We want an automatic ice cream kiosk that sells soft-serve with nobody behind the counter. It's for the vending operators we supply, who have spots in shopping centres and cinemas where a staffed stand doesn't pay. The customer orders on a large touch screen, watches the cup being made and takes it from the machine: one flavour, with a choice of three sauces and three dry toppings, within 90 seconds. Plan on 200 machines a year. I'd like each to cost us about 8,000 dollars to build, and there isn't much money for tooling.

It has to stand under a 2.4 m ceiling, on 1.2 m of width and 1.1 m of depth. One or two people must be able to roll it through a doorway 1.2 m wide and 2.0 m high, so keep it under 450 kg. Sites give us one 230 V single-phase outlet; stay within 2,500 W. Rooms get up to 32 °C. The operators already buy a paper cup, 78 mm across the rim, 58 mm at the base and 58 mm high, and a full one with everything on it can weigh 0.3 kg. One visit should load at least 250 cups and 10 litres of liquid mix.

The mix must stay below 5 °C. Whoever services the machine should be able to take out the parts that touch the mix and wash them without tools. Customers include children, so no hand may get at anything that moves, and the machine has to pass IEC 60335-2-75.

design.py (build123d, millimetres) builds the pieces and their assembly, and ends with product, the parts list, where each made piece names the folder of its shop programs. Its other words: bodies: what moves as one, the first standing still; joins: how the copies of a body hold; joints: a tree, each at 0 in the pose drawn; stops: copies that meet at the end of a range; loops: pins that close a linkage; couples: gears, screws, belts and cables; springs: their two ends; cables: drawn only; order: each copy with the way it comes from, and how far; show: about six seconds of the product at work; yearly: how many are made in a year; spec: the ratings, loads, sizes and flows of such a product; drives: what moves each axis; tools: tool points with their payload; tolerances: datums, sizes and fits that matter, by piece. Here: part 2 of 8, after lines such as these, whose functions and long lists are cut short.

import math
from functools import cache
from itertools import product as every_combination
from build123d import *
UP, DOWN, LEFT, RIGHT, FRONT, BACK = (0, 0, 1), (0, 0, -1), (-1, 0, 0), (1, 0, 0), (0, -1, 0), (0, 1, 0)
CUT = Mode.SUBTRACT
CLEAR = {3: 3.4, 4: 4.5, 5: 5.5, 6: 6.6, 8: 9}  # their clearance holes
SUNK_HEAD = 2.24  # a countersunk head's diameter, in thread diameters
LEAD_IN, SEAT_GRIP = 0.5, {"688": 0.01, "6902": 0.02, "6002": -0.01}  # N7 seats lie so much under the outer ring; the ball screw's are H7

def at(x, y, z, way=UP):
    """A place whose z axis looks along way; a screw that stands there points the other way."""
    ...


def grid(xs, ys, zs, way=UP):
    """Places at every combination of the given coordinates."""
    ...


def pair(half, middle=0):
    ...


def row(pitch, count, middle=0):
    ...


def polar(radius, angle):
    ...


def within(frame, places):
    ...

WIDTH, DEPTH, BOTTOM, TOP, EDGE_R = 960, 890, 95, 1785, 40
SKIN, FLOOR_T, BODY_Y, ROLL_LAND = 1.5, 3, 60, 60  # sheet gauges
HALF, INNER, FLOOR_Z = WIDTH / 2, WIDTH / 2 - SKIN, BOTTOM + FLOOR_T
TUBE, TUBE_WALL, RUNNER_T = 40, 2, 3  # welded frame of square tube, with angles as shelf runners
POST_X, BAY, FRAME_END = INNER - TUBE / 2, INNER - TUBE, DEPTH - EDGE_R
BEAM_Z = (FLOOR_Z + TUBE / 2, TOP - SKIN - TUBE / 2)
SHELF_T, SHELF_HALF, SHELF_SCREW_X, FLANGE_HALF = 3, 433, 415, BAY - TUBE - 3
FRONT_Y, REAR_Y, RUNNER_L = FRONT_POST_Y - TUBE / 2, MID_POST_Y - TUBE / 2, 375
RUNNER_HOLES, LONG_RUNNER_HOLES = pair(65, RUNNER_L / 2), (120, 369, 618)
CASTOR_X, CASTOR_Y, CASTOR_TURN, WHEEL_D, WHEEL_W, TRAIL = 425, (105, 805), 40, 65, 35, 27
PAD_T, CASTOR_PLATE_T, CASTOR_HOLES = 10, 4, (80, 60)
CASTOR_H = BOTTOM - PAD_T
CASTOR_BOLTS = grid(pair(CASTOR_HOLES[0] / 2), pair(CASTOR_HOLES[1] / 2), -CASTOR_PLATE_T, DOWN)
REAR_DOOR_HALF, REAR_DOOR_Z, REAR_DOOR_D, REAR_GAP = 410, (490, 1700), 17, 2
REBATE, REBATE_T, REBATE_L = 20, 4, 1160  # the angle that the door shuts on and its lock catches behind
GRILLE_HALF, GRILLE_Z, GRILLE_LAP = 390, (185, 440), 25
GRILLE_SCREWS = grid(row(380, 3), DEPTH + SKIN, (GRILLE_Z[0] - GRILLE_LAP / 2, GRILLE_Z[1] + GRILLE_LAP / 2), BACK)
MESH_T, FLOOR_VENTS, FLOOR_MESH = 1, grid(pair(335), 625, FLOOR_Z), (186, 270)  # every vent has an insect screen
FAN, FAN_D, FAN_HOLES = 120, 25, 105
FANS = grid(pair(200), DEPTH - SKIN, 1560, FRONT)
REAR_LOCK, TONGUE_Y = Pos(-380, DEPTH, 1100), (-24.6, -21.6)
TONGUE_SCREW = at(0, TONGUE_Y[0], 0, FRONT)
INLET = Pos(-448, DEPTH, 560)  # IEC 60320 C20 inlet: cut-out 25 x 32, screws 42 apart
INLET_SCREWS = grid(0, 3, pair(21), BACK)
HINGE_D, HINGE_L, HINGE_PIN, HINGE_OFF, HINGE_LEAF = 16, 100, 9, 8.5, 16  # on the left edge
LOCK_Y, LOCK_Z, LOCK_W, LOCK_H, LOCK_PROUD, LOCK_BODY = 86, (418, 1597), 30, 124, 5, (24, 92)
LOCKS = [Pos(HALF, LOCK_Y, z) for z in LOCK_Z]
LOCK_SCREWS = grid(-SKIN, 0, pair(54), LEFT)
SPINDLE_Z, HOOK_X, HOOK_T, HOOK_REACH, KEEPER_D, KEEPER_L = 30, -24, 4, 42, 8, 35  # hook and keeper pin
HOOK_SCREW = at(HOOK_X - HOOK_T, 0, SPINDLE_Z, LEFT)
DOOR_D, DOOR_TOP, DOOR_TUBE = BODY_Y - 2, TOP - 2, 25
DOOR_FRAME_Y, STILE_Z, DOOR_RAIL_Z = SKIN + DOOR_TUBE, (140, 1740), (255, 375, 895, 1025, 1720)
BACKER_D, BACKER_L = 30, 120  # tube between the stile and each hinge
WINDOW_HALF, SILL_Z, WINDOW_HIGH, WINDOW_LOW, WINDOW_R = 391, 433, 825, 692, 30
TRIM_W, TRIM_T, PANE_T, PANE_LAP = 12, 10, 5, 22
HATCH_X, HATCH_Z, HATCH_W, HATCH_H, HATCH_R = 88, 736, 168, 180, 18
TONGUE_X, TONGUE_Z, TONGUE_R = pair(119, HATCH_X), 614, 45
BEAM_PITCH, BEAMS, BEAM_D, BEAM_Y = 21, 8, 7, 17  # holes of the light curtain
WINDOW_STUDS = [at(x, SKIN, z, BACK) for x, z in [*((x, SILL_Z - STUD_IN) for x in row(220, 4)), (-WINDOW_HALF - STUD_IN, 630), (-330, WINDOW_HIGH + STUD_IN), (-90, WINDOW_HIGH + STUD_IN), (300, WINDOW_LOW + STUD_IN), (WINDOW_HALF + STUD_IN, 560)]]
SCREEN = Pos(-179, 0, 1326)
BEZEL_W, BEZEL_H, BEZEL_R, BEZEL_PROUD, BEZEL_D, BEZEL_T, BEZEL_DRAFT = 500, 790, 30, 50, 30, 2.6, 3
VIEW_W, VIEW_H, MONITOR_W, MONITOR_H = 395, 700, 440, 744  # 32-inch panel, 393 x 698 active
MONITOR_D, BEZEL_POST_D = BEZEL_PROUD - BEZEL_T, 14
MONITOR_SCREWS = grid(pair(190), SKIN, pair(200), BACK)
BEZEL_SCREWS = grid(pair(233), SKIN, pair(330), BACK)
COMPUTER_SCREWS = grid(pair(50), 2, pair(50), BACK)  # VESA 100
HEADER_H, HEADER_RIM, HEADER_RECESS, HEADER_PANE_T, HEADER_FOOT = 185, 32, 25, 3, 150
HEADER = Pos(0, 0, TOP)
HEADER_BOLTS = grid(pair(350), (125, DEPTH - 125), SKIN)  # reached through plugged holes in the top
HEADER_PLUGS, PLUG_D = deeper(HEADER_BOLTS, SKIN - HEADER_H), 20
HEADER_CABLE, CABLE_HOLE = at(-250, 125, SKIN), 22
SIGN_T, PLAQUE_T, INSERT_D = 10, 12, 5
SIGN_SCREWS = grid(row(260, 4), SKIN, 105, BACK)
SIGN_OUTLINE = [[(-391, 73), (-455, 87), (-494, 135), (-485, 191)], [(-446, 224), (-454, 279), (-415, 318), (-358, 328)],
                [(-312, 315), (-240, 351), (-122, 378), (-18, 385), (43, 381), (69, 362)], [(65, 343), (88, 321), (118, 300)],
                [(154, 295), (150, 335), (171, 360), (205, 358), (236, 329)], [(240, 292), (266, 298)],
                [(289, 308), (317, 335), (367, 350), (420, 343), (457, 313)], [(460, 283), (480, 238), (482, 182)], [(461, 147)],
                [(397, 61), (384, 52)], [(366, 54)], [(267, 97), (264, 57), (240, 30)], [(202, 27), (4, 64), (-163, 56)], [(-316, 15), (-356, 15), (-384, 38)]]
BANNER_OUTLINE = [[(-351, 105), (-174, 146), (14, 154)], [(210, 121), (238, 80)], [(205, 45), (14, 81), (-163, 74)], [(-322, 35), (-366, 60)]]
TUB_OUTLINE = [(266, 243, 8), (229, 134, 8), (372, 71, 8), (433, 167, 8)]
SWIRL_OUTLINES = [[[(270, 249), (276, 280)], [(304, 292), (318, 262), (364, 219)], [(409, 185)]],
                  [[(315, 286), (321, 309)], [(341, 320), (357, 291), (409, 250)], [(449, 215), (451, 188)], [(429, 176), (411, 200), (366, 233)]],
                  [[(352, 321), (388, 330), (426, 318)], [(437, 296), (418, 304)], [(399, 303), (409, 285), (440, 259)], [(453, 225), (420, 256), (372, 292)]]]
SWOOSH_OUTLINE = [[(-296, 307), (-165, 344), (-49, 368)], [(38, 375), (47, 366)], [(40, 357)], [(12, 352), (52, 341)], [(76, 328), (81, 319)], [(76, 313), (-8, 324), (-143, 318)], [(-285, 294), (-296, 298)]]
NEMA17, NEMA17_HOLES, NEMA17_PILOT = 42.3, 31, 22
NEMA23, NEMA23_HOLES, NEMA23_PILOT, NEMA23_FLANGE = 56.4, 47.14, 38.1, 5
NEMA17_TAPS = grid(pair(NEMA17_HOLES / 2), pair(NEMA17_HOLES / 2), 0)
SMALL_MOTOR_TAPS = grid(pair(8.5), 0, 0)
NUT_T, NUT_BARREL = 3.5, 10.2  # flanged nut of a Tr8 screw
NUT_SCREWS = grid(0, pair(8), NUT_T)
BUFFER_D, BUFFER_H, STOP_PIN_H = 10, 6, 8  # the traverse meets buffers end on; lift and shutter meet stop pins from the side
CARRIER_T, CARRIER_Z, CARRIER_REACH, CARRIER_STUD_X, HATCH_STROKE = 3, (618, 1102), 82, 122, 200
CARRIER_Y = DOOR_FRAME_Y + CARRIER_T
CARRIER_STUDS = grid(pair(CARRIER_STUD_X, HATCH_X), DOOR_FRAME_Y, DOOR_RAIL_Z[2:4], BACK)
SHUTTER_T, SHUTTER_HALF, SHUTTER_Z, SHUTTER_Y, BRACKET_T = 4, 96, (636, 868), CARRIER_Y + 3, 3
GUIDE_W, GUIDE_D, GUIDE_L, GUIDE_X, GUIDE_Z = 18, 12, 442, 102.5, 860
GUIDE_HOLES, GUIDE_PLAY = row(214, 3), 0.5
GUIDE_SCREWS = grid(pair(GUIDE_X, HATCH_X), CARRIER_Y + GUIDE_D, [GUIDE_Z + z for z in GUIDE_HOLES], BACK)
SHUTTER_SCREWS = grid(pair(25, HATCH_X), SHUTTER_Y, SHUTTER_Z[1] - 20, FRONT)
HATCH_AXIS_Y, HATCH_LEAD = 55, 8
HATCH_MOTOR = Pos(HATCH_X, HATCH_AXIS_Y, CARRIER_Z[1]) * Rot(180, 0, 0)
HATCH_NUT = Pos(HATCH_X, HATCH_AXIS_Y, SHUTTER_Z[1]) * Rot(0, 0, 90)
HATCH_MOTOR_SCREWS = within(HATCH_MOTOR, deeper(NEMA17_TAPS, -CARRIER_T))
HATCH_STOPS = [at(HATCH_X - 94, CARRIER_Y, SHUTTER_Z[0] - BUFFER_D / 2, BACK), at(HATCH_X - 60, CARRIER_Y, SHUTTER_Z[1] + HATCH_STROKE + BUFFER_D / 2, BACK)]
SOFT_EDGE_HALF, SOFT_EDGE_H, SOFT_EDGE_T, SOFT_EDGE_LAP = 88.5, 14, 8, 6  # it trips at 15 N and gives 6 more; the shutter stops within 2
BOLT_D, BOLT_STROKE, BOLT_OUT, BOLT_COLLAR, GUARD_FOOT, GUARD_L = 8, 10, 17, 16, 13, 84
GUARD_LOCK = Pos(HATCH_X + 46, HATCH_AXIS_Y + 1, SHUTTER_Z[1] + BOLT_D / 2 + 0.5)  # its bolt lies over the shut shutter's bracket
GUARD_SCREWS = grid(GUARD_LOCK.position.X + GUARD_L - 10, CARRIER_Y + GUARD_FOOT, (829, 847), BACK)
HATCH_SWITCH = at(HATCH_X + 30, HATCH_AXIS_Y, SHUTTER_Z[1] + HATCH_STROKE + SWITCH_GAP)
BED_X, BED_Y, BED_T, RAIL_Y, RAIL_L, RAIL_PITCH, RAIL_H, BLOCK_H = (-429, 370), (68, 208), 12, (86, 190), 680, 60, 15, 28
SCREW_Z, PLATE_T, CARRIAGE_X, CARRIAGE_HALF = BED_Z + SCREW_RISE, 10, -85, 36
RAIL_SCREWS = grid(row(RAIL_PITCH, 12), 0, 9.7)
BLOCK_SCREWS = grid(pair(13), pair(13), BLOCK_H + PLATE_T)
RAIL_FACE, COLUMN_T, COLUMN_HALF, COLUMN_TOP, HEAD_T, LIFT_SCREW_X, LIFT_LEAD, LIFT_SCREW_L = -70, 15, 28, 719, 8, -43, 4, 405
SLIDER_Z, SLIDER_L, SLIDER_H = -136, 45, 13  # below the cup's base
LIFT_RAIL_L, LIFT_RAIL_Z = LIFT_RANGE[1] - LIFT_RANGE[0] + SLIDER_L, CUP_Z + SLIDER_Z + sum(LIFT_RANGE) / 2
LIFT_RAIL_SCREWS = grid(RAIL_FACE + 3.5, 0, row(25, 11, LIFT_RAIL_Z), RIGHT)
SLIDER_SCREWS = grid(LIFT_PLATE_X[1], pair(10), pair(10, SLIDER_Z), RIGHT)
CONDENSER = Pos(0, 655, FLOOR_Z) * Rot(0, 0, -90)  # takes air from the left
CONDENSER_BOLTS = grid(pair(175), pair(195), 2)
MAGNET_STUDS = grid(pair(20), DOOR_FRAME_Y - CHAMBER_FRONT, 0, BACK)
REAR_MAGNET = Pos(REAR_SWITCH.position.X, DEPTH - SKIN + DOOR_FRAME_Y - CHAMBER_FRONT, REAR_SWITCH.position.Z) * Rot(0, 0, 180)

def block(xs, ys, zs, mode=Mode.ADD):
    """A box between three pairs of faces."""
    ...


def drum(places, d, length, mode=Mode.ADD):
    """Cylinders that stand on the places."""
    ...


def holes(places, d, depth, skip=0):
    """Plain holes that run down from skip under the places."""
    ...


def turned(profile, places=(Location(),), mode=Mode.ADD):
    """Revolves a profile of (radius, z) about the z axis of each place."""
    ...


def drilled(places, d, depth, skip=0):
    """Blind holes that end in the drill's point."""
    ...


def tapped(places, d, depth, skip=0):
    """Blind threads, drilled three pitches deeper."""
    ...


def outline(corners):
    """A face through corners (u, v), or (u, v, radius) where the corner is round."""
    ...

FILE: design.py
def rounded_run(corners):
    """A path through corners (x, y, z), the inner ones with a radius as well."""
    points = [Vector(corner[:3]) for corner in corners]
    edges, here = [], points[0]
    for before, p, after, corner in zip(points, points[1:], points[2:], corners[1:]):
        a, b, radius = (before - p).normalized(), (after - p).normalized(), corner[3]
        half = math.radians(a.get_angle(b)) / 2
        start, end = (p + way * radius / math.tan(half) for way in (a, b))
        if (start - here).length > 1e-6:
            edges.append(Edge.make_line(here, start))
        edges.append(Edge.make_three_point_arc(start, p + (a + b).normalized() * (radius / math.sin(half) - radius), end))
        here = end
    return Wire([*edges, Edge.make_line(here, points[-1])])


def panel(us, vs, radius=0):
    """A rectangle between two pairs of edges."""
    return outline([(us[0], vs[0], radius), (us[1], vs[0], radius), (us[1], vs[1], radius), (us[0], vs[1], radius)])


def contour(runs):
    """A face bounded by smooth curves, each of which starts at a corner and ends at the next one's start."""
    with BuildSketch(mode=Mode.PRIVATE) as shape:
        with BuildLine():
            for run, following in zip(runs, runs[1:] + runs[:1]):
                (Spline if len(run) > 1 else Line)(*run, following[0])
        make_face()
    return shape.face()


def bent_section(path, t, radius):
    """The section of a bent sheet: path is one face, the metal lies to its left, radius is the inner one."""
    points = [Vector(*p) for p in path]
    lefts = [Vector(0, 0, 1).cross(b - a).normalized() for a, b in zip(points, points[1:])]
    near, far = [path[0]], [tuple(points[0] + lefts[0] * t)[:2]]
    for p, a, b in zip(points[1:], lefts, lefts[1:]):
        turns_left = a.cross(b).Z > 0
        near.append((p.X, p.Y, radius + t * turns_left))
        far.append((*tuple(p + (a + b) * (t / (1 + a.dot(b))))[:2], radius + t * (not turns_left)))
    return outline(near + [path[-1], tuple(points[-1] + lefts[-1] * t)[:2]] + far[::-1])


def prism(face, axis, span, mode=Mode.ADD):
    """Extrudes a face along x (drawn in y, z), y (drawn in x, z) or z (drawn in x, y) between two coordinates."""
    low, high = sorted(span)
    plane = {"x": Plane.YZ.offset(low), "y": Plane.XZ.offset(-high), "z": Plane.XY.offset(low)}[axis]
    extrude(plane * face, amount=high - low, dir=plane.z_dir, mode=mode)


def fold(path, t, axis, span, radius=None):
    """A bent sheet of one section; unless given, the inner radius is one thickness, and 1 more from 3 mm."""
    prism(bent_section(path, t, radius or (t if t < 3 else t + 1)), axis, span)


def pan(length, width, height, t):
    """A tray on z = 0 with four upright flanges that meet at the corners."""
    x, y, bend, gap = length / 2, width / 2, 2 * t, t + 0.2
    fold([(-x, height), (-x, 0), (x, 0), (x, height)], t, "y", pair(y - bend))
    fold([(-y, height), (-y, 0), (y, 0), (y, height)], t, "x", pair(x - bend))
    for side in (-1, 1):
        block((side * x, side * (x - t)), pair(y - gap), (bend + 2 * t, height))
        block(pair(x - gap), (side * y, side * (y - t)), (bend + 2 * t, height))


@cache
def box_tube(w, h, length, wall=TUBE_WALL):
    """Hollow section along z."""
    with BuildPart() as tube:
        prism(panel(pair(w / 2), pair(h / 2), 2 * wall), "z", (0, length))
        prism(panel(pair(w / 2 - wall), pair(h / 2 - wall), wall), "z", (0, length), CUT)
    return tube.part


@cache
def ring(outside, bore, length):
    """Round tube, washer or bush along z."""
    with BuildPart() as tube:
        drum(Location(), outside, length)
        drum(Location(), bore, length, CUT)
    return tube.part


def spur_outline(module, teeth, backlash, phase=0):
    """Involute teeth of 20 degrees; one of them points along phase."""
    pitch, pressure = module * teeth / 2, math.radians(20)
    base, root, tip = pitch * math.cos(pressure), pitch - 1.25 * module, pitch + module

    def half(r):
        roll = math.acos(min(base / r, 1))
        return math.degrees((math.pi * module - 2 * backlash) / (4 * pitch) + math.tan(pressure) - pressure - math.tan(roll) + roll)

    start = max(base, root)
    flank, step = (start, (start + tip) / 2, tip), 360 / teeth
    with BuildSketch(mode=Mode.PRIVATE) as wheel:
        with BuildLine():
            for angle in (phase + k * step for k in range(teeth)):
                for side in (-1, 1):
                    ThreePointArc(*(polar(r, angle + side * half(r)) for r in flank))
                    if start > root:
                        Line(polar(root, angle + side * half(root)), polar(start, angle + side * half(start)))
                Line(polar(tip, angle - half(tip)), polar(tip, angle + half(tip)))
                Line(polar(root, angle + half(root)), polar(root, angle + step - half(root)))
        make_face()
    return wheel.face()


def hexagon(across_flats):
    return outline([polar(across_flats / math.sqrt(3), 60 * k) for k in range(6)])


# ---------------------------------------------------------------- standard parts

CAP_HEAD = {3: 5.5, 4: 7, 5: 8.5, 6: 10, 8: 13}  # ISO 4762
BUTTON_HEAD = {3: (5.7, 1.65), 4: (7.6, 2.2), 5: (9.5, 2.75), 6: (10.5, 3.3)}  # ISO 7380
HEX_KEY = {3: 2, 4: 2.5, 5: 3, 6: 4, 8: 5}
HAND_HEAD = {"THUMB": (16, 6, 9.5), "SLIM": (9, 1, 7), "KNOB": (25, 6, 18)}  # turned by hand: diameter, height of the collar, whole height
SPANNER = {4: (7, 3.2), 6: (10, 5.2), 8: (13, 6.8)}  # ISO 4032: across flats, height
CLINCH = {3: (6.3, 4.2, 1.5), 4: (7.9, 5.4, 2), 5: (8.7, 6.4, 2), 6: (11, 8.7, 4)}  # body, shank, height
BEARINGS = {"688": (8, 16, 5, 10.6), "6902": (15, 28, 7, 19.2), "6002": (15, 32, 9, 20.4)}  # bore, outside, width, inner ring


@cache
def make_screw(size):
    """A screw by its standard's name, such as ISO4762 M4x12."""
    standard, thread = size.split(" M")
    d, length = map(int, thread.split("x"))
    r, tip = d / 2, 0.1 * d
    shank = [(0, -length), (r - tip, -length), (r, tip - length)]
    with BuildPart() as screw:
        if standard == "ISO4762":
            turned(shank + [(r, 0), (CAP_HEAD[d] / 2, 0), (CAP_HEAD[d] / 2, d), (0, d)])
            prism(hexagon(HEX_KEY[d] + 0.5), "z", (0.45 * d, d), CUT)
        elif standard == "ISO7380":
            head, high = BUTTON_HEAD[d]
            turned(shank + [(r, 0), (head / 2, 0), (head / 2, 0.3 * high), (0.45 * d, high), (0, high)])
            prism(hexagon(HEX_KEY[d]), "z", (0.4 * high, high), CUT)
        elif standard == "ISO10642":
            turned(shank + [(r, r - SUNK_HEAD * r), (SUNK_HEAD * r, 0), (0, 0)])
            prism(hexagon(HEX_KEY[d]), "z", (-0.4 * d, 0), CUT)
        elif standard in HAND_HEAD:
            across, collar, high = HAND_HEAD[standard]
            turned(shank + [(r, 0), (d, 0), (d, collar), (across / 2, collar), (across / 2, high), (0, high)])
        elif standard == "ISO4026":
            turned(shank + [(r, 0), (0, 0)])
            prism(hexagon(r), "z", (-0.5 * d, 0), CUT)
        else:
            turned(shank + [(r, 0), (0, 0)])
            prism(hexagon(SPANNER[d][0]), "z", (0, 0.66 * d))
    return screw.part


@cache
def make_nut(d):
    with BuildPart() as nut:
        prism(hexagon(SPANNER[d][0]), "z", (0, SPANNER[d][1]))
        drum(Location(), d, SPANNER[d][1], CUT)
    return nut.part


@cache
def make_clinch_nut(d):
    body, shank, high = CLINCH[d]
    with BuildPart() as nut:
        turned([(d / 2, -0.9), (shank / 2, -0.9), (shank / 2, 0), (body / 2, 0), (body / 2, high), (d / 2, high)])
    return nut.part


def clinch_holes(screws, d, depth, skip=0):
    """Holes for the shanks of self-clinching nuts."""
    holes(screws, CLINCH[d][1], depth, skip)


@cache
def make_lock_nut(d):
    flats, high = SPANNER[d]
    with BuildPart() as nut:
        add(make_nut(d))
        turned([(d / 2, high), (flats / 2 - 0.4, high), (flats / 2 - 1.3, high + 0.3 * d), (d / 2, high + 0.3 * d)])
    return nut.part


@cache
def make_flange_nut():
    """DIN 6923, M5."""
    with BuildPart() as nut:
        turned([(0, 0), (5.9, 0), (5.9, 1), (0, 3)])
        prism(hexagon(8), "z", (0, 5))
        drum(Location(), 5, 5, CUT)
    return nut.part


@cache
def make_weld_stud(d, length):
    """ISO 13918 PT."""
    with BuildPart() as stud:
        drum(Location(), d + 1.5, 1)
        drum(Location(), d, length)
    return stud.part


def seat_d(name):
    return BEARINGS[name][1] - SEAT_GRIP[name]


@cache
def make_cable_grommet(hole, t):
    """For a sheet that lies under z = 0."""
    r, lip = hole / 2, t / 3
    with BuildPart() as grommet:
        turned([(r - 2, -t - 2), (r - 0.5, -t - 2), (r + lip, -t - 1), (r + lip, -t), (r, -t), (r, 0), (r + 1.5, 0), (r + 1.5, 2), (r - 2, 2)])
    return grommet.part


def make_inner_ring(name):
    bore, _, width, land = BEARINGS[name]
    return ring(land, bore, width)


def make_outer_ring(name):
    _, outside, width, land = BEARINGS[name]
    return ring(outside, land + 0.4, width)


@cache
def make_o_ring(bore, cord):
    with BuildPart() as seal:
        Torus((bore + cord) / 2, cord / 2)
    return seal.part


@cache
def make_pin(d, length):
    with BuildPart() as pin:
        drum(Location(), d, length)
        chamfer(pin.edges().filter_by(GeomType.CIRCLE), 0.1 * d)
    return pin.part


# ---------------------------------------------------------------- cabinet


def make_post():
    return box_tube(TUBE, TUBE, BEAM_Z[1] - BEAM_Z[0] - TUBE)


def make_side_beam():
    return box_tube(TUBE, TUBE, FRAME_END - BODY_Y)


def make_cross_beam():
    return box_tube(TUBE, TUBE, 2 * BAY)


def runner(length, screws):
    """An angle along y with its heel at the origin; a shelf lies on the leg along x."""
    with BuildPart() as angle:
        prism(outline([(0, 0), (TUBE, 0), (TUBE, RUNNER_T), (RUNNER_T, RUNNER_T), (RUNNER_T, TUBE), (0, TUBE)]), "y", (0, length))
        clinch_holes(grid(BAY - SHELF_SCREW_X, screws, RUNNER_T), 5, RUNNER_T)
    return angle.part


def make_runner():
    return runner(RUNNER_L, RUNNER_HOLES)


def make_deck_runner():
    return runner(FRAME_END - FRONT_Y, LONG_RUNNER_HOLES)


def make_floor():
    with BuildPart() as floor:
        fold([(BODY_Y, BOTTOM), (DEPTH, BOTTOM), (DEPTH, BOTTOM + ROLL_LAND)], FLOOR_T, "x", pair(INNER), EDGE_R - FLOOR_T)
        holes(within(CONDENSER, CONDENSER_BOLTS), CLEAR[8], FLOOR_T + 2)
        with BuildSketch(Plane.XY.offset(BOTTOM)):  # the condenser's air enters on the left; on the right it leaves, with any leaked gas
            with Locations(*[(vent.position.X, vent.position.Y) for vent in FLOOR_VENTS]), GridLocations(14, 130, 12, 2):
                SlotOverall(120, 8, rotation=90)
        extrude(amount=FLOOR_T, mode=CUT)
    return floor.part


def make_roof():
    with BuildPart() as roof:
        fold([(DEPTH, TOP - ROLL_LAND), (DEPTH, TOP), (BODY_Y, TOP)], SKIN, "x", pair(INNER), EDGE_R - SKIN)
        clinch_holes(within(HEADER, HEADER_BOLTS), 6, SKIN, SKIN)
        holes([HEADER * HEADER_CABLE], CABLE_HOLE, 2 * SKIN)
    return roof.part


def side_outline():
    return outline([(BODY_Y, BOTTOM), (DEPTH, BOTTOM, EDGE_R), (DEPTH, TOP, EDGE_R), (BODY_Y, TOP)])


def make_left_panel():
    with BuildPart() as side:
        prism(side_outline(), "x", (-HALF, -INNER))
    return side.part


def make_right_panel():
    with BuildPart() as side:
        prism(side_outline(), "x", (INNER, HALF))
        for z, lock in zip(LOCK_Z, LOCKS):
            prism(panel(pair(LOCK_BODY[0] / 2 + 0.3, LOCK_Y), pair(LOCK_BODY[1] / 2 + 0.3, z)), "x", (INNER, HALF), CUT)
            holes(within(lock, LOCK_SCREWS), CLEAR[4], SKIN)
    return side.part


def make_rear_skin():
    sheet, inlet = (DEPTH - SKIN, DEPTH), INLET.position
    with BuildPart() as skin:
        block(pair(INNER), sheet, (BOTTOM + ROLL_LAND, TOP - ROLL_LAND))
        prism(panel(pair(REAR_DOOR_HALF), REAR_DOOR_Z, 2), "y", sheet, CUT)
        prism(panel(pair(GRILLE_HALF), GRILLE_Z, 10), "y", sheet, CUT)
        prism(panel(pair(12.5, inlet.X), pair(16, inlet.Z), 1), "y", sheet, CUT)
        clinch_holes(GRILLE_SCREWS, 4, SKIN, SKIN)
        clinch_holes(within(INLET, INLET_SCREWS), 3, SKIN, 3)
    return skin.part


def make_rear_door():
    """A pan whose outer face lies on z = 0; its y axis is the cabinet's z."""
    middle = sum(REAR_DOOR_Z) / 2
    with BuildPart() as door:
        pan(2 * (REAR_DOOR_HALF - REAR_GAP), REAR_DOOR_Z[1] - REAR_DOOR_Z[0] - 2 * REAR_GAP, REAR_DOOR_D, SKIN)
        for fan in FANS:
            x, y = fan.position.X, fan.position.Z - middle
            for dy in row(12, 9):
                prism(panel(pair(math.sqrt(57**2 - dy**2), x), pair(3, y + dy), 2.5), "z", (0, SKIN), CUT)
            holes(grid(pair(FAN_HOLES / 2, x), pair(FAN_HOLES / 2, y), SKIN), CLEAR[4], SKIN)
        holes(grid(REAR_LOCK.position.X, REAR_LOCK.position.Z - middle, SKIN), 22.4, SKIN)
        holes([at(stud.position.X, stud.position.Z - middle, SKIN) for stud in within(REAR_MAGNET, MAGNET_STUDS)], 4, SKIN)
    return door.part


def make_grille():
    sheet = (DEPTH, DEPTH + SKIN)
    with BuildPart() as grille:
        prism(panel(pair(GRILLE_HALF + GRILLE_LAP), pair((GRILLE_Z[1] - GRILLE_Z[0]) / 2 + GRILLE_LAP, sum(GRILLE_Z) / 2), 6), "y", sheet)
        with BuildSketch(Plane.XZ.offset(-DEPTH - SKIN)):
            with Locations((0, sum(GRILLE_Z) / 2)), GridLocations(190, 24, 4, 10):
                SlotOverall(175, 15)
        extrude(amount=SKIN, mode=CUT)
        holes(GRILLE_SCREWS, CLEAR[4], SKIN)
    return grille.part


def make_insect_screen():
    with BuildPart() as mesh:
        prism(panel(pair(GRILLE_HALF - 2), (GRILLE_Z[0] + 2, GRILLE_Z[1] - 2), 10), "y", (DEPTH - MESH_T, DEPTH))
    return mesh.part


def make_floor_screen():
    with BuildPart() as mesh:
        prism(panel(pair(FLOOR_MESH[0] / 2), pair(FLOOR_MESH[1] / 2), 10), "z", (0, MESH_T))
    return mesh.part


def make_fan_screen():
    with BuildPart() as mesh:
        prism(panel(pair(FAN / 2), pair(FAN / 2), 6), "z", (0, MESH_T))
        holes(grid(pair(FAN_HOLES / 2), pair(FAN_HOLES / 2), MESH_T), CLEAR[4], MESH_T)
    return mesh.part


def make_fan():
    with BuildPart() as fan:
        prism(panel(pair(FAN / 2), pair(FAN / 2), 6), "z", (0, FAN_D))
        drum(Location(), FAN - 4, FAN_D, CUT)
        for angle in (45, -45):
            with Locations(Pos(0, 0, FAN_D - 1.5) * Rot(0, 0, angle)):
                Box(FAN, 5, 3)
        drum(Pos(0, 0, 2), 42, FAN_D - 2)
        with Locations(*[Rot(0, 0, 360 * k / 7) * Pos(36, 0, 11) * Rot(35, 0, 0) for k in range(7)]):
            Box(36, 26, 1.2)
        holes(grid(pair(FAN_HOLES / 2), pair(FAN_HOLES / 2), FAN_D), 4, FAN_D)
    return fan.part


def make_inlet():
    with BuildPart() as inlet:
        prism(panel(pair(15), pair(27), 6), "y", (0, 3))
        prism(panel(pair(12.2), pair(15.7), 1), "y", (-28, 0))
        prism(panel(pair(10), pair(14), 2), "y", (-17, 3), CUT)
        for x, z in ((-4, 0), (4, -6.5), (4, 6.5)):
            block(pair(1, x), (-17, -2), pair(2.5, z))
        holes(INLET_SCREWS, CLEAR[3], 3)
    return inlet.part


def make_earth_lug():
    with BuildPart() as lug:
        add(ring(8, 4.3, 0.8))
        block((3, 9), pair(2), (0, 0.8))
        drum(at(8, 0, 2, RIGHT), 4, 8)
    return lug.part


def make_clinch_stud():
    """Its head is pressed flush into the sheet."""
    with BuildPart() as stud:
        turned([(0, -SKIN), (2.02, -SKIN), (2.02, 0), (2, 0), (2, 13.5), (0, 13.5)])
    return stud.part


def make_castor_pad():
    with BuildPart() as pad:
        prism(panel(pair(53), pair(43), 6), "z", (0, PAD_T))
        holes(CASTOR_BOLTS, 8, PAD_T, CASTOR_PLATE_T)
    return pad.part


def make_castor_plate():
    with BuildPart() as plate:
        prism(panel(pair(50), pair(42.5), 7), "z", (-CASTOR_PLATE_T, 0))
        holes(CASTOR_BOLTS, 8.2, CASTOR_PLATE_T)
        turned([(0, -20), (9, -20), (9, -17.2), (6, -17.2), (6, -13.8), (25, -13.8), (25, -CASTOR_PLATE_T), (0, -CASTOR_PLATE_T)])  # race and king pin
    return plate.part


def make_castor_fork(brake):
    axle, leg = WHEEL_D / 2 - CASTOR_H, WHEEL_W / 2 + 2
    with BuildPart() as fork:
        drum(Pos(0, 0, -17), 56, 3)
        block((0, 36), pair(leg + 3), (-17, -14))
        for side in (-1, 1):
            prism(outline([(-15, -17), (TRAIL - 8, axle - 13, 10), (TRAIL + 14, axle - 10, 10), (36, -17)]), "y", (side * leg, side * (leg + 3)))
        drum(at(TRAIL, -leg - 8, axle, BACK), 8, 2 * leg + 16)
        for side in (-1, 1):
            prism(Pos(TRAIL, axle) * hexagon(13), "y", (side * (leg + 3), side * (leg + 8)))
        if brake:
            prism(outline([(34, -14), (34, -17), (50, -23), (72, -19), (86, -25), (88, -21), (73, -14), (52, -17)]), "y", pair(14))
        drum(Pos(0, 0, -17), 12.2, 3, CUT)
    return fork.part


def make_castor_wheel():
    r, w = WHEEL_D / 2, WHEEL_W / 2
    with BuildPart() as wheel:
        turned([(4.1, -w - 1.8), (10, -w - 1.8), (12, 4 - w), (r - 10, 4 - w), (r - 8, -w), (r, -w, 5), (r, w, 5), (r - 8, w), (r - 10, w - 4), (12, w - 4), (10, w + 1.8), (4.1, w + 1.8)])
    return wheel.part


def make_hinge_pin_half():
    with BuildPart() as half:
        turned([(0, -HINGE_L / 2), (HINGE_D / 2, -HINGE_L / 2, 6), (HINGE_D / 2, 0), (HINGE_PIN / 2, 0), (HINGE_PIN / 2, 34, 2), (0, 34)])
        block((HINGE_OFF - 4, HINGE_OFF), (1, HINGE_LEAF), (8 - HINGE_L / 2, -2))
    return half.part


def make_hinge_socket_half():
    with BuildPart() as half:
        turned([(0, 0), (HINGE_D / 2, 0), (HINGE_D / 2, HINGE_L / 2, 6), (0, HINGE_L / 2)])
        block((HINGE_OFF - 4, HINGE_OFF), (-HINGE_LEAF, -1), (2, HINGE_L / 2 - 8))
        drum(Location(), HINGE_PIN + 0.1, 36, CUT)
    return half.part


def make_lock_case():
    with BuildPart() as case:
        prism(panel(pair(LOCK_W / 2), pair(LOCK_H / 2), 3), "x", (0, LOCK_PROUD))
        chamfer(case.faces().sort_by(Axis.X)[-1].edges(), 1.5)
        block((-18, 0), pair(LOCK_BODY[0] / 2), pair(LOCK_BODY[1] / 2))
        block((-6, LOCK_PROUD), pair(10), pair(43), CUT)
        holes(grid(-6, 0, SPINDLE_Z, RIGHT), 14.1, 12)
        holes(grid(-6, 0, SPINDLE_Z, RIGHT), 17, 3)
        holes(LOCK_SCREWS, 4, 4.3, SKIN)
    return case.part


def make_lock_handle():
    with BuildPart() as handle:
        prism(outline([(-6, -43), (3, -43), (LOCK_PROUD + 1, -25), (LOCK_PROUD + 1, 36), (3, 43), (-6, 43)]), "y", pair(9.8))
        holes(grid(LOCK_PROUD + 1, 0, -33, RIGHT), 13, 3.5)  # key cylinder
        block((-2, 3), pair(0.8), pair(4, -33), CUT)
    return handle.part


def make_lock_spindle():
    with BuildPart() as spindle:
        drum(at(HOOK_X, 0, SPINDLE_Z, RIGHT), 14, -HOOK_X - 6.2)
        drum(at(-8.9, 0, SPINDLE_Z, RIGHT), 16.8, 2.7)
        block((HOOK_X - HOOK_T + 0.3, HOOK_X), pair(4), pair(4, SPINDLE_Z))
        holes([HOOK_SCREW], 5, 13)
    return spindle.part


def make_lock_hook():
    """Rises in front of the door's keeper pin; its beak leans forward, so that it draws the door in."""
    back, under = -HOOK_REACH - KEEPER_D / 2 - 0.2, -KEEPER_D / 2
    with BuildPart() as hook:
        prism(Pos(0, SPINDLE_Z) * outline([(12, -16, 10), (12, 12, 10), (-12, 12, 8), (-18, under, 4), (back, under, 2), (back, 4), (back - 2, 12, 1), (back - 9, 12, 2), (back - 9, -16, 8)]), "x", (HOOK_X - HOOK_T, HOOK_X))
        block((HOOK_X - HOOK_T, HOOK_X), pair(4.1), pair(4.1, SPINDLE_Z), CUT)
    return hook.part


def make_keeper_pin():
    with BuildPart() as pin:
        turned([(0, 0), (9, 0), (9, 4), (KEEPER_D / 2, 4), (KEEPER_D / 2, KEEPER_L - 1), (KEEPER_D / 2 - 1, KEEPER_L), (0, KEEPER_L)])
    return pin.part


def make_keeper_lug():
    """Ties the pin's free end to the door's stile."""
    stile = DOOR_FRAME_Y - LOCK_Y + HOOK_REACH
    with BuildPart() as lug:
        prism(outline([(stile, -9), (9, -9, 8), (9, 9, 8), (stile, 9)]), "x", (0, HOOK_T))
        drum(at(0, 0, 0, RIGHT), KEEPER_D + 0.3, HOOK_T, CUT)
    return lug.part


def make_cam_lock_body():
    with BuildPart() as body:
        turned([(7.1, -20), (11, -20), (11, 0), (14, 0), (14, 2), (12, 4), (7.1, 4)], [at(0, 0, 0, BACK)])
    return body.part


def make_cam_lock_nut():
    with BuildPart() as nut:
        prism(hexagon(27), "y", (-SKIN - 5, -SKIN))
        holes(grid(0, 0, 0, BACK), 22, 8)
    return nut.part


def make_cam_lock_barrel():
    with BuildPart() as barrel:
        drum(at(0, TONGUE_Y[1], 0, BACK), 14, 4 - TONGUE_Y[1])
        block(pair(4), (TONGUE_Y[0] + 0.3, TONGUE_Y[1]), pair(4))
        block(pair(0.8), (-8, 4), pair(4), CUT)
        holes([TONGUE_SCREW], 5, 11)
    return barrel.part


def make_cam_lock_tongue():
    with BuildPart() as tongue:
        prism(outline([(9, -9, 8), (9, 9, 8), (-42, 9, 5), (-42, -9, 5)]), "y", TONGUE_Y)
        block(pair(4.05), TONGUE_Y, pair(4.05), CUT)
    return tongue.part


def make_rear_keeper():
    with BuildPart() as keeper:
        prism(outline([(0, 0), (REBATE, 0), (REBATE, REBATE_T), (REBATE_T, REBATE_T), (REBATE_T, REBATE), (0, REBATE)]), "z", pair(REBATE_L / 2))
    return keeper.part


# ---------------------------------------------------------------- door


def window_outline(grow=0):
    """The stepped opening, which passes under the hatch."""
    x, low, r = WINDOW_HALF + grow, SILL_Z - grow, WINDOW_R + grow
    left, right, under = TONGUE_X[0] + grow, TONGUE_X[1] - grow, TONGUE_Z + grow
    return outline([(-x, low, r), (x, low, r), (x, WINDOW_LOW + grow, r), (right, WINDOW_LOW + grow, grow), (right, under, TONGUE_R - grow), (left, under, TONGUE_R - grow), (left, WINDOW_HIGH + grow, grow), (-x, WINDOW_HIGH + grow, r)])


def hatch_outline(grow=0, radius=None):
    return panel(pair(HATCH_W / 2 + grow, HATCH_X), pair(HATCH_H / 2 + grow, HATCH_Z), HATCH_R + grow if radius is None else radius)


def make_door_skin():
    with BuildPart() as skin:
        fold([(DOOR_D, DOOR_TOP), (0, DOOR_TOP), (0, BOTTOM), (DOOR_D, BOTTOM)], SKIN, "x", pair(INNER), EDGE_R - SKIN)
        prism(window_outline(), "y", (0, SKIN), CUT)
        prism(hatch_outline(), "y", (0, SKIN), CUT)
        prism(panel(pair(110, SCREEN.position.X), pair(110, SCREEN.position.Z), 15), "y", (0, SKIN), CUT)  # for the screen's computer
        holes(within(SCREEN, MONITOR_SCREWS), CLEAR[5], SKIN)
        holes(within(SCREEN, BEZEL_SCREWS), CLEAR[4], SKIN)
        holes(WINDOW_STUDS, 4, SKIN)
    return skin.part


def make_door_cheek():
    with BuildPart() as cheek:
        prism(outline([(0, BOTTOM, EDGE_R), (DOOR_D, BOTTOM), (DOOR_D, DOOR_TOP), (0, DOOR_TOP, EDGE_R)]), "x", (0, SKIN))
    return cheek.part


def make_door_stile():
    return box_tube(TUBE, DOOR_TUBE, STILE_Z[1] - STILE_Z[0])


def make_door_rail():
    return box_tube(TUBE, DOOR_TUBE, 2 * BAY)


def make_hinge_backer():
    return box_tube(TUBE, BACKER_D, BACKER_L)


def make_window_pane():
    with BuildPart() as pane:
        prism(window_outline(PANE_LAP), "y", (SKIN, SKIN + PANE_T))
        drum(WINDOW_STUDS, 7, PANE_T, CUT)
    return pane.part


def make_window_clamp():
    sheet = (SKIN + PANE_T, 2 * SKIN + PANE_T)
    with BuildPart() as clamp:
        prism(window_outline(PANE_LAP), "y", sheet)
        prism(window_outline(2), "y", sheet, CUT)
        drum(WINDOW_STUDS, CLEAR[4], sheet[1], CUT)
    return clamp.part


def make_window_trim():
    path = [(TONGUE_X[1], WINDOW_LOW), (WINDOW_HALF, WINDOW_LOW), (WINDOW_HALF, SILL_Z), (-WINDOW_HALF, SILL_Z), (-WINDOW_HALF, WINDOW_HIGH), (TONGUE_X[0], WINDOW_HIGH)]
    with BuildPart() as trim:
        prism(bent_section(path, TRIM_W, WINDOW_R), "y", (-TRIM_T, 0))
    return trim.part


def make_hatch_frame():
    with BuildPart() as frame:
        prism(hatch_outline(TRIM_W), "y", (-TRIM_T, 0))
        prism(hatch_outline(), "y", (-TRIM_T, 0), CUT)
    return frame.part


def make_reveal():
    """One jamb and the sill of the hatch, about its middle; turned over it is the other jamb and the head."""
    with BuildPart() as reveal:
        fold([(HATCH_W / 2 - 2, -HATCH_H / 2), (-HATCH_W / 2, -HATCH_H / 2), (-HATCH_W / 2, HATCH_H / 2)], SKIN, "y", (SKIN, DOOR_FRAME_Y))
        holes(grid(-HATCH_W / 2, BEAM_Y, row(BEAM_PITCH, BEAMS), RIGHT), BEAM_D, SKIN)
    return reveal.part


def make_light_curtain():
    face = -HATCH_W / 2 - SKIN
    with BuildPart() as bar:
        block((face - 14, face), pair(8, BEAM_Y), pair(HATCH_H / 2 - 6))
        drum(grid(face, BEAM_Y, row(BEAM_PITCH, BEAMS), RIGHT), BEAM_D - 1, 1)
    return bar.part


def bezel_form(inset):
    """The bezel's shape, inset from its outer skin; its open rim lies on z = 0."""
    with BuildPart() as form:
        with BuildSketch():
            RectangleRounded(BEZEL_W - 2 * inset, BEZEL_H - 2 * inset, BEZEL_R - inset)
        extrude(amount=BEZEL_D - inset, taper=BEZEL_DRAFT)
        fillet(form.faces().sort_by(Axis.Z)[-1].edges(), 6 - inset)
    return form.part


def view_outline():
    return panel(pair(VIEW_W / 2), pair(VIEW_H / 2), 3.5)


def make_bezel():
    with BuildPart() as bezel:
        add(bezel_form(0))
        add(bezel_form(BEZEL_T), mode=CUT)
        prism(view_outline(), "z", (0, BEZEL_D), CUT)
    return bezel.part


def make_bezel_post():
    with BuildPart() as post:
        drum(Location(), BEZEL_POST_D, MONITOR_D)
        tapped(grid(0, 0, 0, DOWN), 4, 13)
    return post.part


def make_monitor():
    with BuildPart() as monitor:
        prism(panel(pair(MONITOR_W / 2), pair(MONITOR_H / 2), 5), "y", (-MONITOR_D, 0))
        holes(MONITOR_SCREWS, 5, 10, SKIN)
        holes(COMPUTER_SCREWS, 4, 10, 2)
    return monitor.part


def make_computer():
    with BuildPart() as computer:
        prism(panel(pair(60), pair(60), 5), "y", (0, 2))
        block(pair(42), (2, 36), pair(58))
        for x in row(10, 8):
            block(pair(2.5, x), (30, 36), pair(58), CUT)
        holes(COMPUTER_SCREWS, CLEAR[4], 2)
    return computer.part


# ---------------------------------------------------------------- header


def header_outline():
    return panel((SKIN, DEPTH - SKIN), (SKIN, HEADER_H - SKIN), EDGE_R - SKIN)


def make_header_wrap():
    with BuildPart() as wrap:
        fold([(DEPTH - HEADER_FOOT, 0), (DEPTH, 0), (DEPTH, HEADER_H), (0, HEADER_H), (0, 0), (HEADER_FOOT, 0)], SKIN, "x", pair(HALF), EDGE_R - SKIN)
        holes(HEADER_BOLTS, CLEAR[6], SKIN)
        holes(HEADER_PLUGS, PLUG_D, SKIN)
        holes([HEADER_CABLE], CABLE_HOLE + 8, SKIN)
        holes(SIGN_SCREWS, CLEAR[4], SKIN)
    return wrap.part


def make_hole_plug():
    r = PLUG_D / 2 - 0.05
    with BuildPart() as plug:
        turned([(0, 0), (r - 1.2, 0), (r - 1.2, -8.7), (r - 0.5, -8.7), (r + 0.45, -3.8), (r, -SKIN - 0.1), (r, 0), (12, 0), (12, 1.2), (0, 1.5)])
        with Locations(*[Rot(0, 0, 60 * k) * Pos(r, 0, -5) for k in range(6)]):
            Box(10, 2, 8.4, mode=CUT)
    return plug.part


def make_header_rim():
    with BuildPart() as rim:
        prism(header_outline(), "x", (0, HEADER_RECESS))
        prism(panel((HEADER_RIM, DEPTH - HEADER_RIM), (HEADER_RIM, HEADER_H - HEADER_RIM), 4), "x", (0, HEADER_RECESS), CUT)
    return rim.part


def make_header_pane():
    with BuildPart() as pane:
        prism(panel((12, DEPTH - 12), (12, HEADER_H - 12), EDGE_R - 12), "x", (0, HEADER_PANE_T))
    return pane.part


def make_sign_board():
    with BuildPart() as board:
        prism(contour(SIGN_OUTLINE), "y", (-SIGN_T, 0))
        drilled(SIGN_SCREWS, INSERT_D, 6.5, SKIN)
    return board.part


def make_sign_insert():
    with BuildPart() as insert:
        turned([(2, 0), (INSERT_D / 2, 0), (INSERT_D / 2, -6), (2, -6)])
    return insert.part


def plaque(face):
    with BuildPart() as raised:
        prism(face, "y", (-SIGN_T - PLAQUE_T, -SIGN_T))
    return raised.part


def make_sign_banner():
    return plaque(contour(BANNER_OUTLINE))


def make_sign_tub():
    return plaque(outline(TUB_OUTLINE))


def make_lower_swirl():
    return plaque(contour(SWIRL_OUTLINES[0]))

def make_middle_swirl():
    return plaque(contour(SWIRL_OUTLINES[1]))


def make_upper_swirl():
    return plaque(contour(SWIRL_OUTLINES[2]))


def make_sign_swoosh():
    return plaque(contour(SWOOSH_OUTLINE))


# ---------------------------------------------------------------- motors and guides


@cache
def make_nema17(length, shaft):
    """Face on z = 0, body below."""
    with BuildPart() as case:
        block(pair(NEMA17 / 2), pair(NEMA17 / 2), (-length, 0))
        chamfer(case.edges().filter_by(Axis.Z), 4.5)
        drum(Location(), NEMA17_PILOT, 2)
        holes(grid(0, 0, 2), shaft + 0.1, 12)
        holes(NEMA17_TAPS, 3, 4.5)
        block((-NEMA17 / 2, 6 - NEMA17 / 2), pair(8), (3 - length, 8 - length), CUT)  # socket for the leads' plug
    return case.part


def make_nema23():
    with BuildPart() as case:
        prism(panel(pair(NEMA23 / 2), pair(NEMA23 / 2), 4), "z", (-56, 0))
        for x, y in every_combination((-1, 1), repeat=2):
            prism(Pos(x * (NEMA23 / 2), y * (NEMA23 / 2)) * panel(pair(9.6), pair(9.6), 5), "z", (-56, -NEMA23_FLANGE), CUT)
        drum(Location(), NEMA23_PILOT, 1.6)
        holes(grid(0, 0, 1.6), 8.1, 11.6)
        holes(grid(pair(NEMA23_HOLES / 2), pair(NEMA23_HOLES / 2), 0), 5.1, NEMA23_FLANGE)
    return case.part


@cache
def make_motor_shaft(d, length, flat=0.5, flat_length=0):
    """The turning part of a motor, along +z from its face; the flat looks along +x."""
    with BuildPart() as shaft:
        drum(Pos(0, 0, -9.8), d, length + 9.8)
        chamfer(shaft.edges().sort_by(Axis.Z)[-1], 0.4)
        if flat_length:
            block((d / 2 - flat, d), pair(d), (length - flat_length, length), CUT)
    return shaft.part


@cache
def make_lead_nut():
    with BuildPart() as nut:
        turned([(4.05, -10), (NUT_BARREL / 2, -10), (NUT_BARREL / 2, 0), (11, 0), (11, NUT_T), (NUT_BARREL / 2, NUT_T), (NUT_BARREL / 2, 5), (4.05, 5)])
        holes([at(*polar(8, 90 * k), NUT_T) for k in range(4)], 3.5, NUT_T)
    return nut.part


@cache
def make_small_gear_motor():
    with BuildPart() as case:
        turned([(0, -62), (11, -62), (11, -53), (12.2, -53), (12.2, -22), (12.5, -22), (12.5, 0), (3.5, 0), (3.5, 2.5), (0, 2.5)])
        holes(grid(0, 0, 2.5), 4.1, 12.5)
        holes(SMALL_MOTOR_TAPS, 3, 5)
    return case.part


@cache
def make_buffer():
    with BuildPart() as buffer:
        turned([(0, -6), (2, -6), (2, 0), (BUFFER_D / 2, 0), (BUFFER_D / 2, BUFFER_H), (0, BUFFER_H)])
    return buffer.part


@cache
def make_stop_pin():
    with BuildPart() as pin:
        turned([(0, -6), (2, -6), (2, 0), (BUFFER_D / 2, 0), (BUFFER_D / 2, STOP_PIN_H), (0, STOP_PIN_H)])
        prism(hexagon(3), "z", (STOP_PIN_H - 3, STOP_PIN_H), CUT)
    return pin.part


@cache
def make_home_switch():
    """Inductive, M8 x 1; its nose is z = 0."""
    return make_pin(8, 45)


@cache
def make_switch_nut():
    with BuildPart() as nut:
        prism(hexagon(13), "z", (0, 4))
        drum(Location(), 8, 4, CUT)
    return nut.part


def rail_section(w, h, grow=0):
    waist = 0.38 * w + grow
    side = [(w / 2 + grow, 0), (w / 2 + grow, 0.45 * h), (waist, 0.55 * h), (waist, 0.7 * h), (w / 2 + grow, 0.8 * h), (w / 2 + grow, h + grow)]
    return outline(side + [(-u, v) for u, v in side[::-1]])


def make_track_rail():
    with BuildPart() as rail:
        prism(rail_section(15, RAIL_H), "x", pair(RAIL_L / 2))
        holes(RAIL_SCREWS, 4.5, RAIL_H)
        drum(RAIL_SCREWS, 7.5, RAIL_H, CUT)
    return rail.part


def make_track_block():
    with BuildPart() as runner_block:
        block(pair(19.7), pair(17), (4.3, BLOCK_H))
        block(pair(30.7), pair(16.5), (4.8, BLOCK_H - 1))
        prism(rail_section(15, RAIL_H, 0.05), "x", pair(31), CUT)
        holes(BLOCK_SCREWS, 4, 5, PLATE_T)
    return runner_block.part


def make_lift_rail():
    with BuildPart() as rail:
        prism(Pos(RAIL_FACE, 0) * Rot(0, 0, -90) * rail_section(12, 8), "z", pair(LIFT_RAIL_L / 2, LIFT_RAIL_Z))
        holes(LIFT_RAIL_SCREWS, 3.5, 4)
        drum(LIFT_RAIL_SCREWS, 6, 5, CUT)
    return rail.part


def make_lift_slider():
    with BuildPart() as slider:
        block((RAIL_FACE + 3, RAIL_FACE + SLIDER_H), pair(13.5), pair(16.2, SLIDER_Z))
        block((RAIL_FACE + 3, RAIL_FACE + SLIDER_H - 0.5), pair(13), pair(SLIDER_L / 2, SLIDER_Z))
        prism(Pos(RAIL_FACE, 0) * Rot(0, 0, -90) * rail_section(12, 8, 0.05), "z", pair(SLIDER_L, SLIDER_Z), CUT)
        holes(SLIDER_SCREWS, 3, 3.6, 5)
    return slider.part


# ---------------------------------------------------------------- hatch drive


def make_hatch_carrier():
    with BuildPart() as carrier:
        fold([(CARRIER_REACH, CARRIER_Z[1]), (DOOR_FRAME_Y, CARRIER_Z[1]), (DOOR_FRAME_Y, CARRIER_Z[0])], CARRIER_T, "x", pair(CARRIER_STUD_X + 10, HATCH_X))
        prism(hatch_outline(0, 1.5), "y", (DOOR_FRAME_Y, CARRIER_Y), CUT)
        drum(CARRIER_STUDS, 7.5, CARRIER_T, CUT)  # play to set the shutter
        clinch_holes(GUIDE_SCREWS, 4, CARRIER_T, GUIDE_D)
        clinch_holes(HATCH_STOPS, 4, CARRIER_T)
        clinch_holes(GUARD_SCREWS, 4, CARRIER_T, GUARD_FOOT)
        drum(HATCH_MOTOR, NEMA17_PILOT + 0.3, CARRIER_T, CUT)
        holes(HATCH_MOTOR_SCREWS, CLEAR[3], CARRIER_T)
        drum(HATCH_SWITCH, 8, 45, CUT)
    return carrier.part


def make_shutter_guide():
    """An extruded channel along z, drawn about its screw holes; the groove opens toward +x."""
    near, floor = SHUTTER_Y - CARRIER_Y - GUIDE_PLAY, GUIDE_X - SHUTTER_HALF - GUIDE_PLAY
    far, back = near + SHUTTER_T + 2 * GUIDE_PLAY, -5.5
    with BuildPart() as guide:
        prism(outline([(back, 0), (back + GUIDE_W, 0), (back + GUIDE_W, near), (floor, near), (floor, far), (back + GUIDE_W, far), (back + GUIDE_W, GUIDE_D), (back, GUIDE_D)]), "z", pair(GUIDE_L / 2))
        holes(grid(0, GUIDE_D, GUIDE_HOLES, BACK), CLEAR[4], GUIDE_D)
    return guide.part


def make_shutter():
    """Its two ears run in the guides, out of reach; between them it carries the sensing edge."""
    sheet = (SHUTTER_Y, SHUTTER_Y + SHUTTER_T)
    with BuildPart() as shutter:
        prism(panel(pair(SHUTTER_HALF, HATCH_X), SHUTTER_Z, 1), "y", sheet)
        prism(panel(pair(SOFT_EDGE_HALF + 0.5, HATCH_X), pair(SOFT_EDGE_H, SHUTTER_Z[0]), 0.5), "y", sheet, CUT)
        holes(SHUTTER_SCREWS, CLEAR[4], SHUTTER_T)
    return shutter.part


def make_sensing_edge():
    near, far = pair(SOFT_EDGE_T / 2, SHUTTER_Y + SHUTTER_T / 2)
    low, seat = SHUTTER_Z[0], SHUTTER_Z[0] + SOFT_EDGE_H
    with BuildPart() as edge:
        prism(outline([(near, low, SOFT_EDGE_T / 2), (far, low, SOFT_EDGE_T / 2), (far, seat + SOFT_EDGE_LAP), (near, seat + SOFT_EDGE_LAP)]), "x", pair(SOFT_EDGE_HALF, HATCH_X))
        block(pair(SHUTTER_HALF, HATCH_X), (SHUTTER_Y, SHUTTER_Y + SHUTTER_T), (seat, SHUTTER_Z[1]), CUT)
    return edge.part


def make_guard_lock():
    """Reaches over the right guide from a foot on the carrier; x runs from its nose."""
    foot, carrier = (GUARD_L - 20, GUARD_L), CARRIER_Y - GUARD_LOCK.position.Y
    with BuildPart() as case:
        block((0, GUARD_L), (-11, 13), (-15, 14))
        block(foot, (carrier, 0), (-15, 14))
        block(foot, (carrier, carrier + GUARD_FOOT), (-51, 0))
        drum(at(0, 0, 0, RIGHT), BOLT_D + 0.1, BOLT_COLLAR, CUT)
        drum(at(BOLT_COLLAR, 0, 0, RIGHT), 12.2, BOLT_D + BOLT_STROKE, CUT)
        holes(within(GUARD_LOCK.inverse(), GUARD_SCREWS), CLEAR[4], GUARD_FOOT)
    return case.part


def make_guard_bolt():
    r, end = BOLT_D / 2, BOLT_COLLAR + BOLT_D
    with BuildPart() as bolt:
        turned([(0, -BOLT_OUT), (r - 1, -BOLT_OUT), (r, 1 - BOLT_OUT), (r, BOLT_COLLAR), (6, BOLT_COLLAR), (6, end), (0, end)], grid(0, 0, 0, RIGHT))
    return bolt.part


def make_shutter_bracket():
    y = SHUTTER_Y + SHUTTER_T
    with BuildPart() as bracket:
        fold([(HATCH_AXIS_Y + 14, SHUTTER_Z[1]), (y, SHUTTER_Z[1]), (y, SHUTTER_Z[1] - 30)], BRACKET_T, "x", pair(37, HATCH_X))
        clinch_holes(SHUTTER_SCREWS, 4, BRACKET_T, SHUTTER_T)
        holes([HATCH_NUT], NUT_BARREL + 0.3, BRACKET_T)
        holes(within(HATCH_NUT, NUT_SCREWS), 3, BRACKET_T, NUT_T)
    return bracket.part
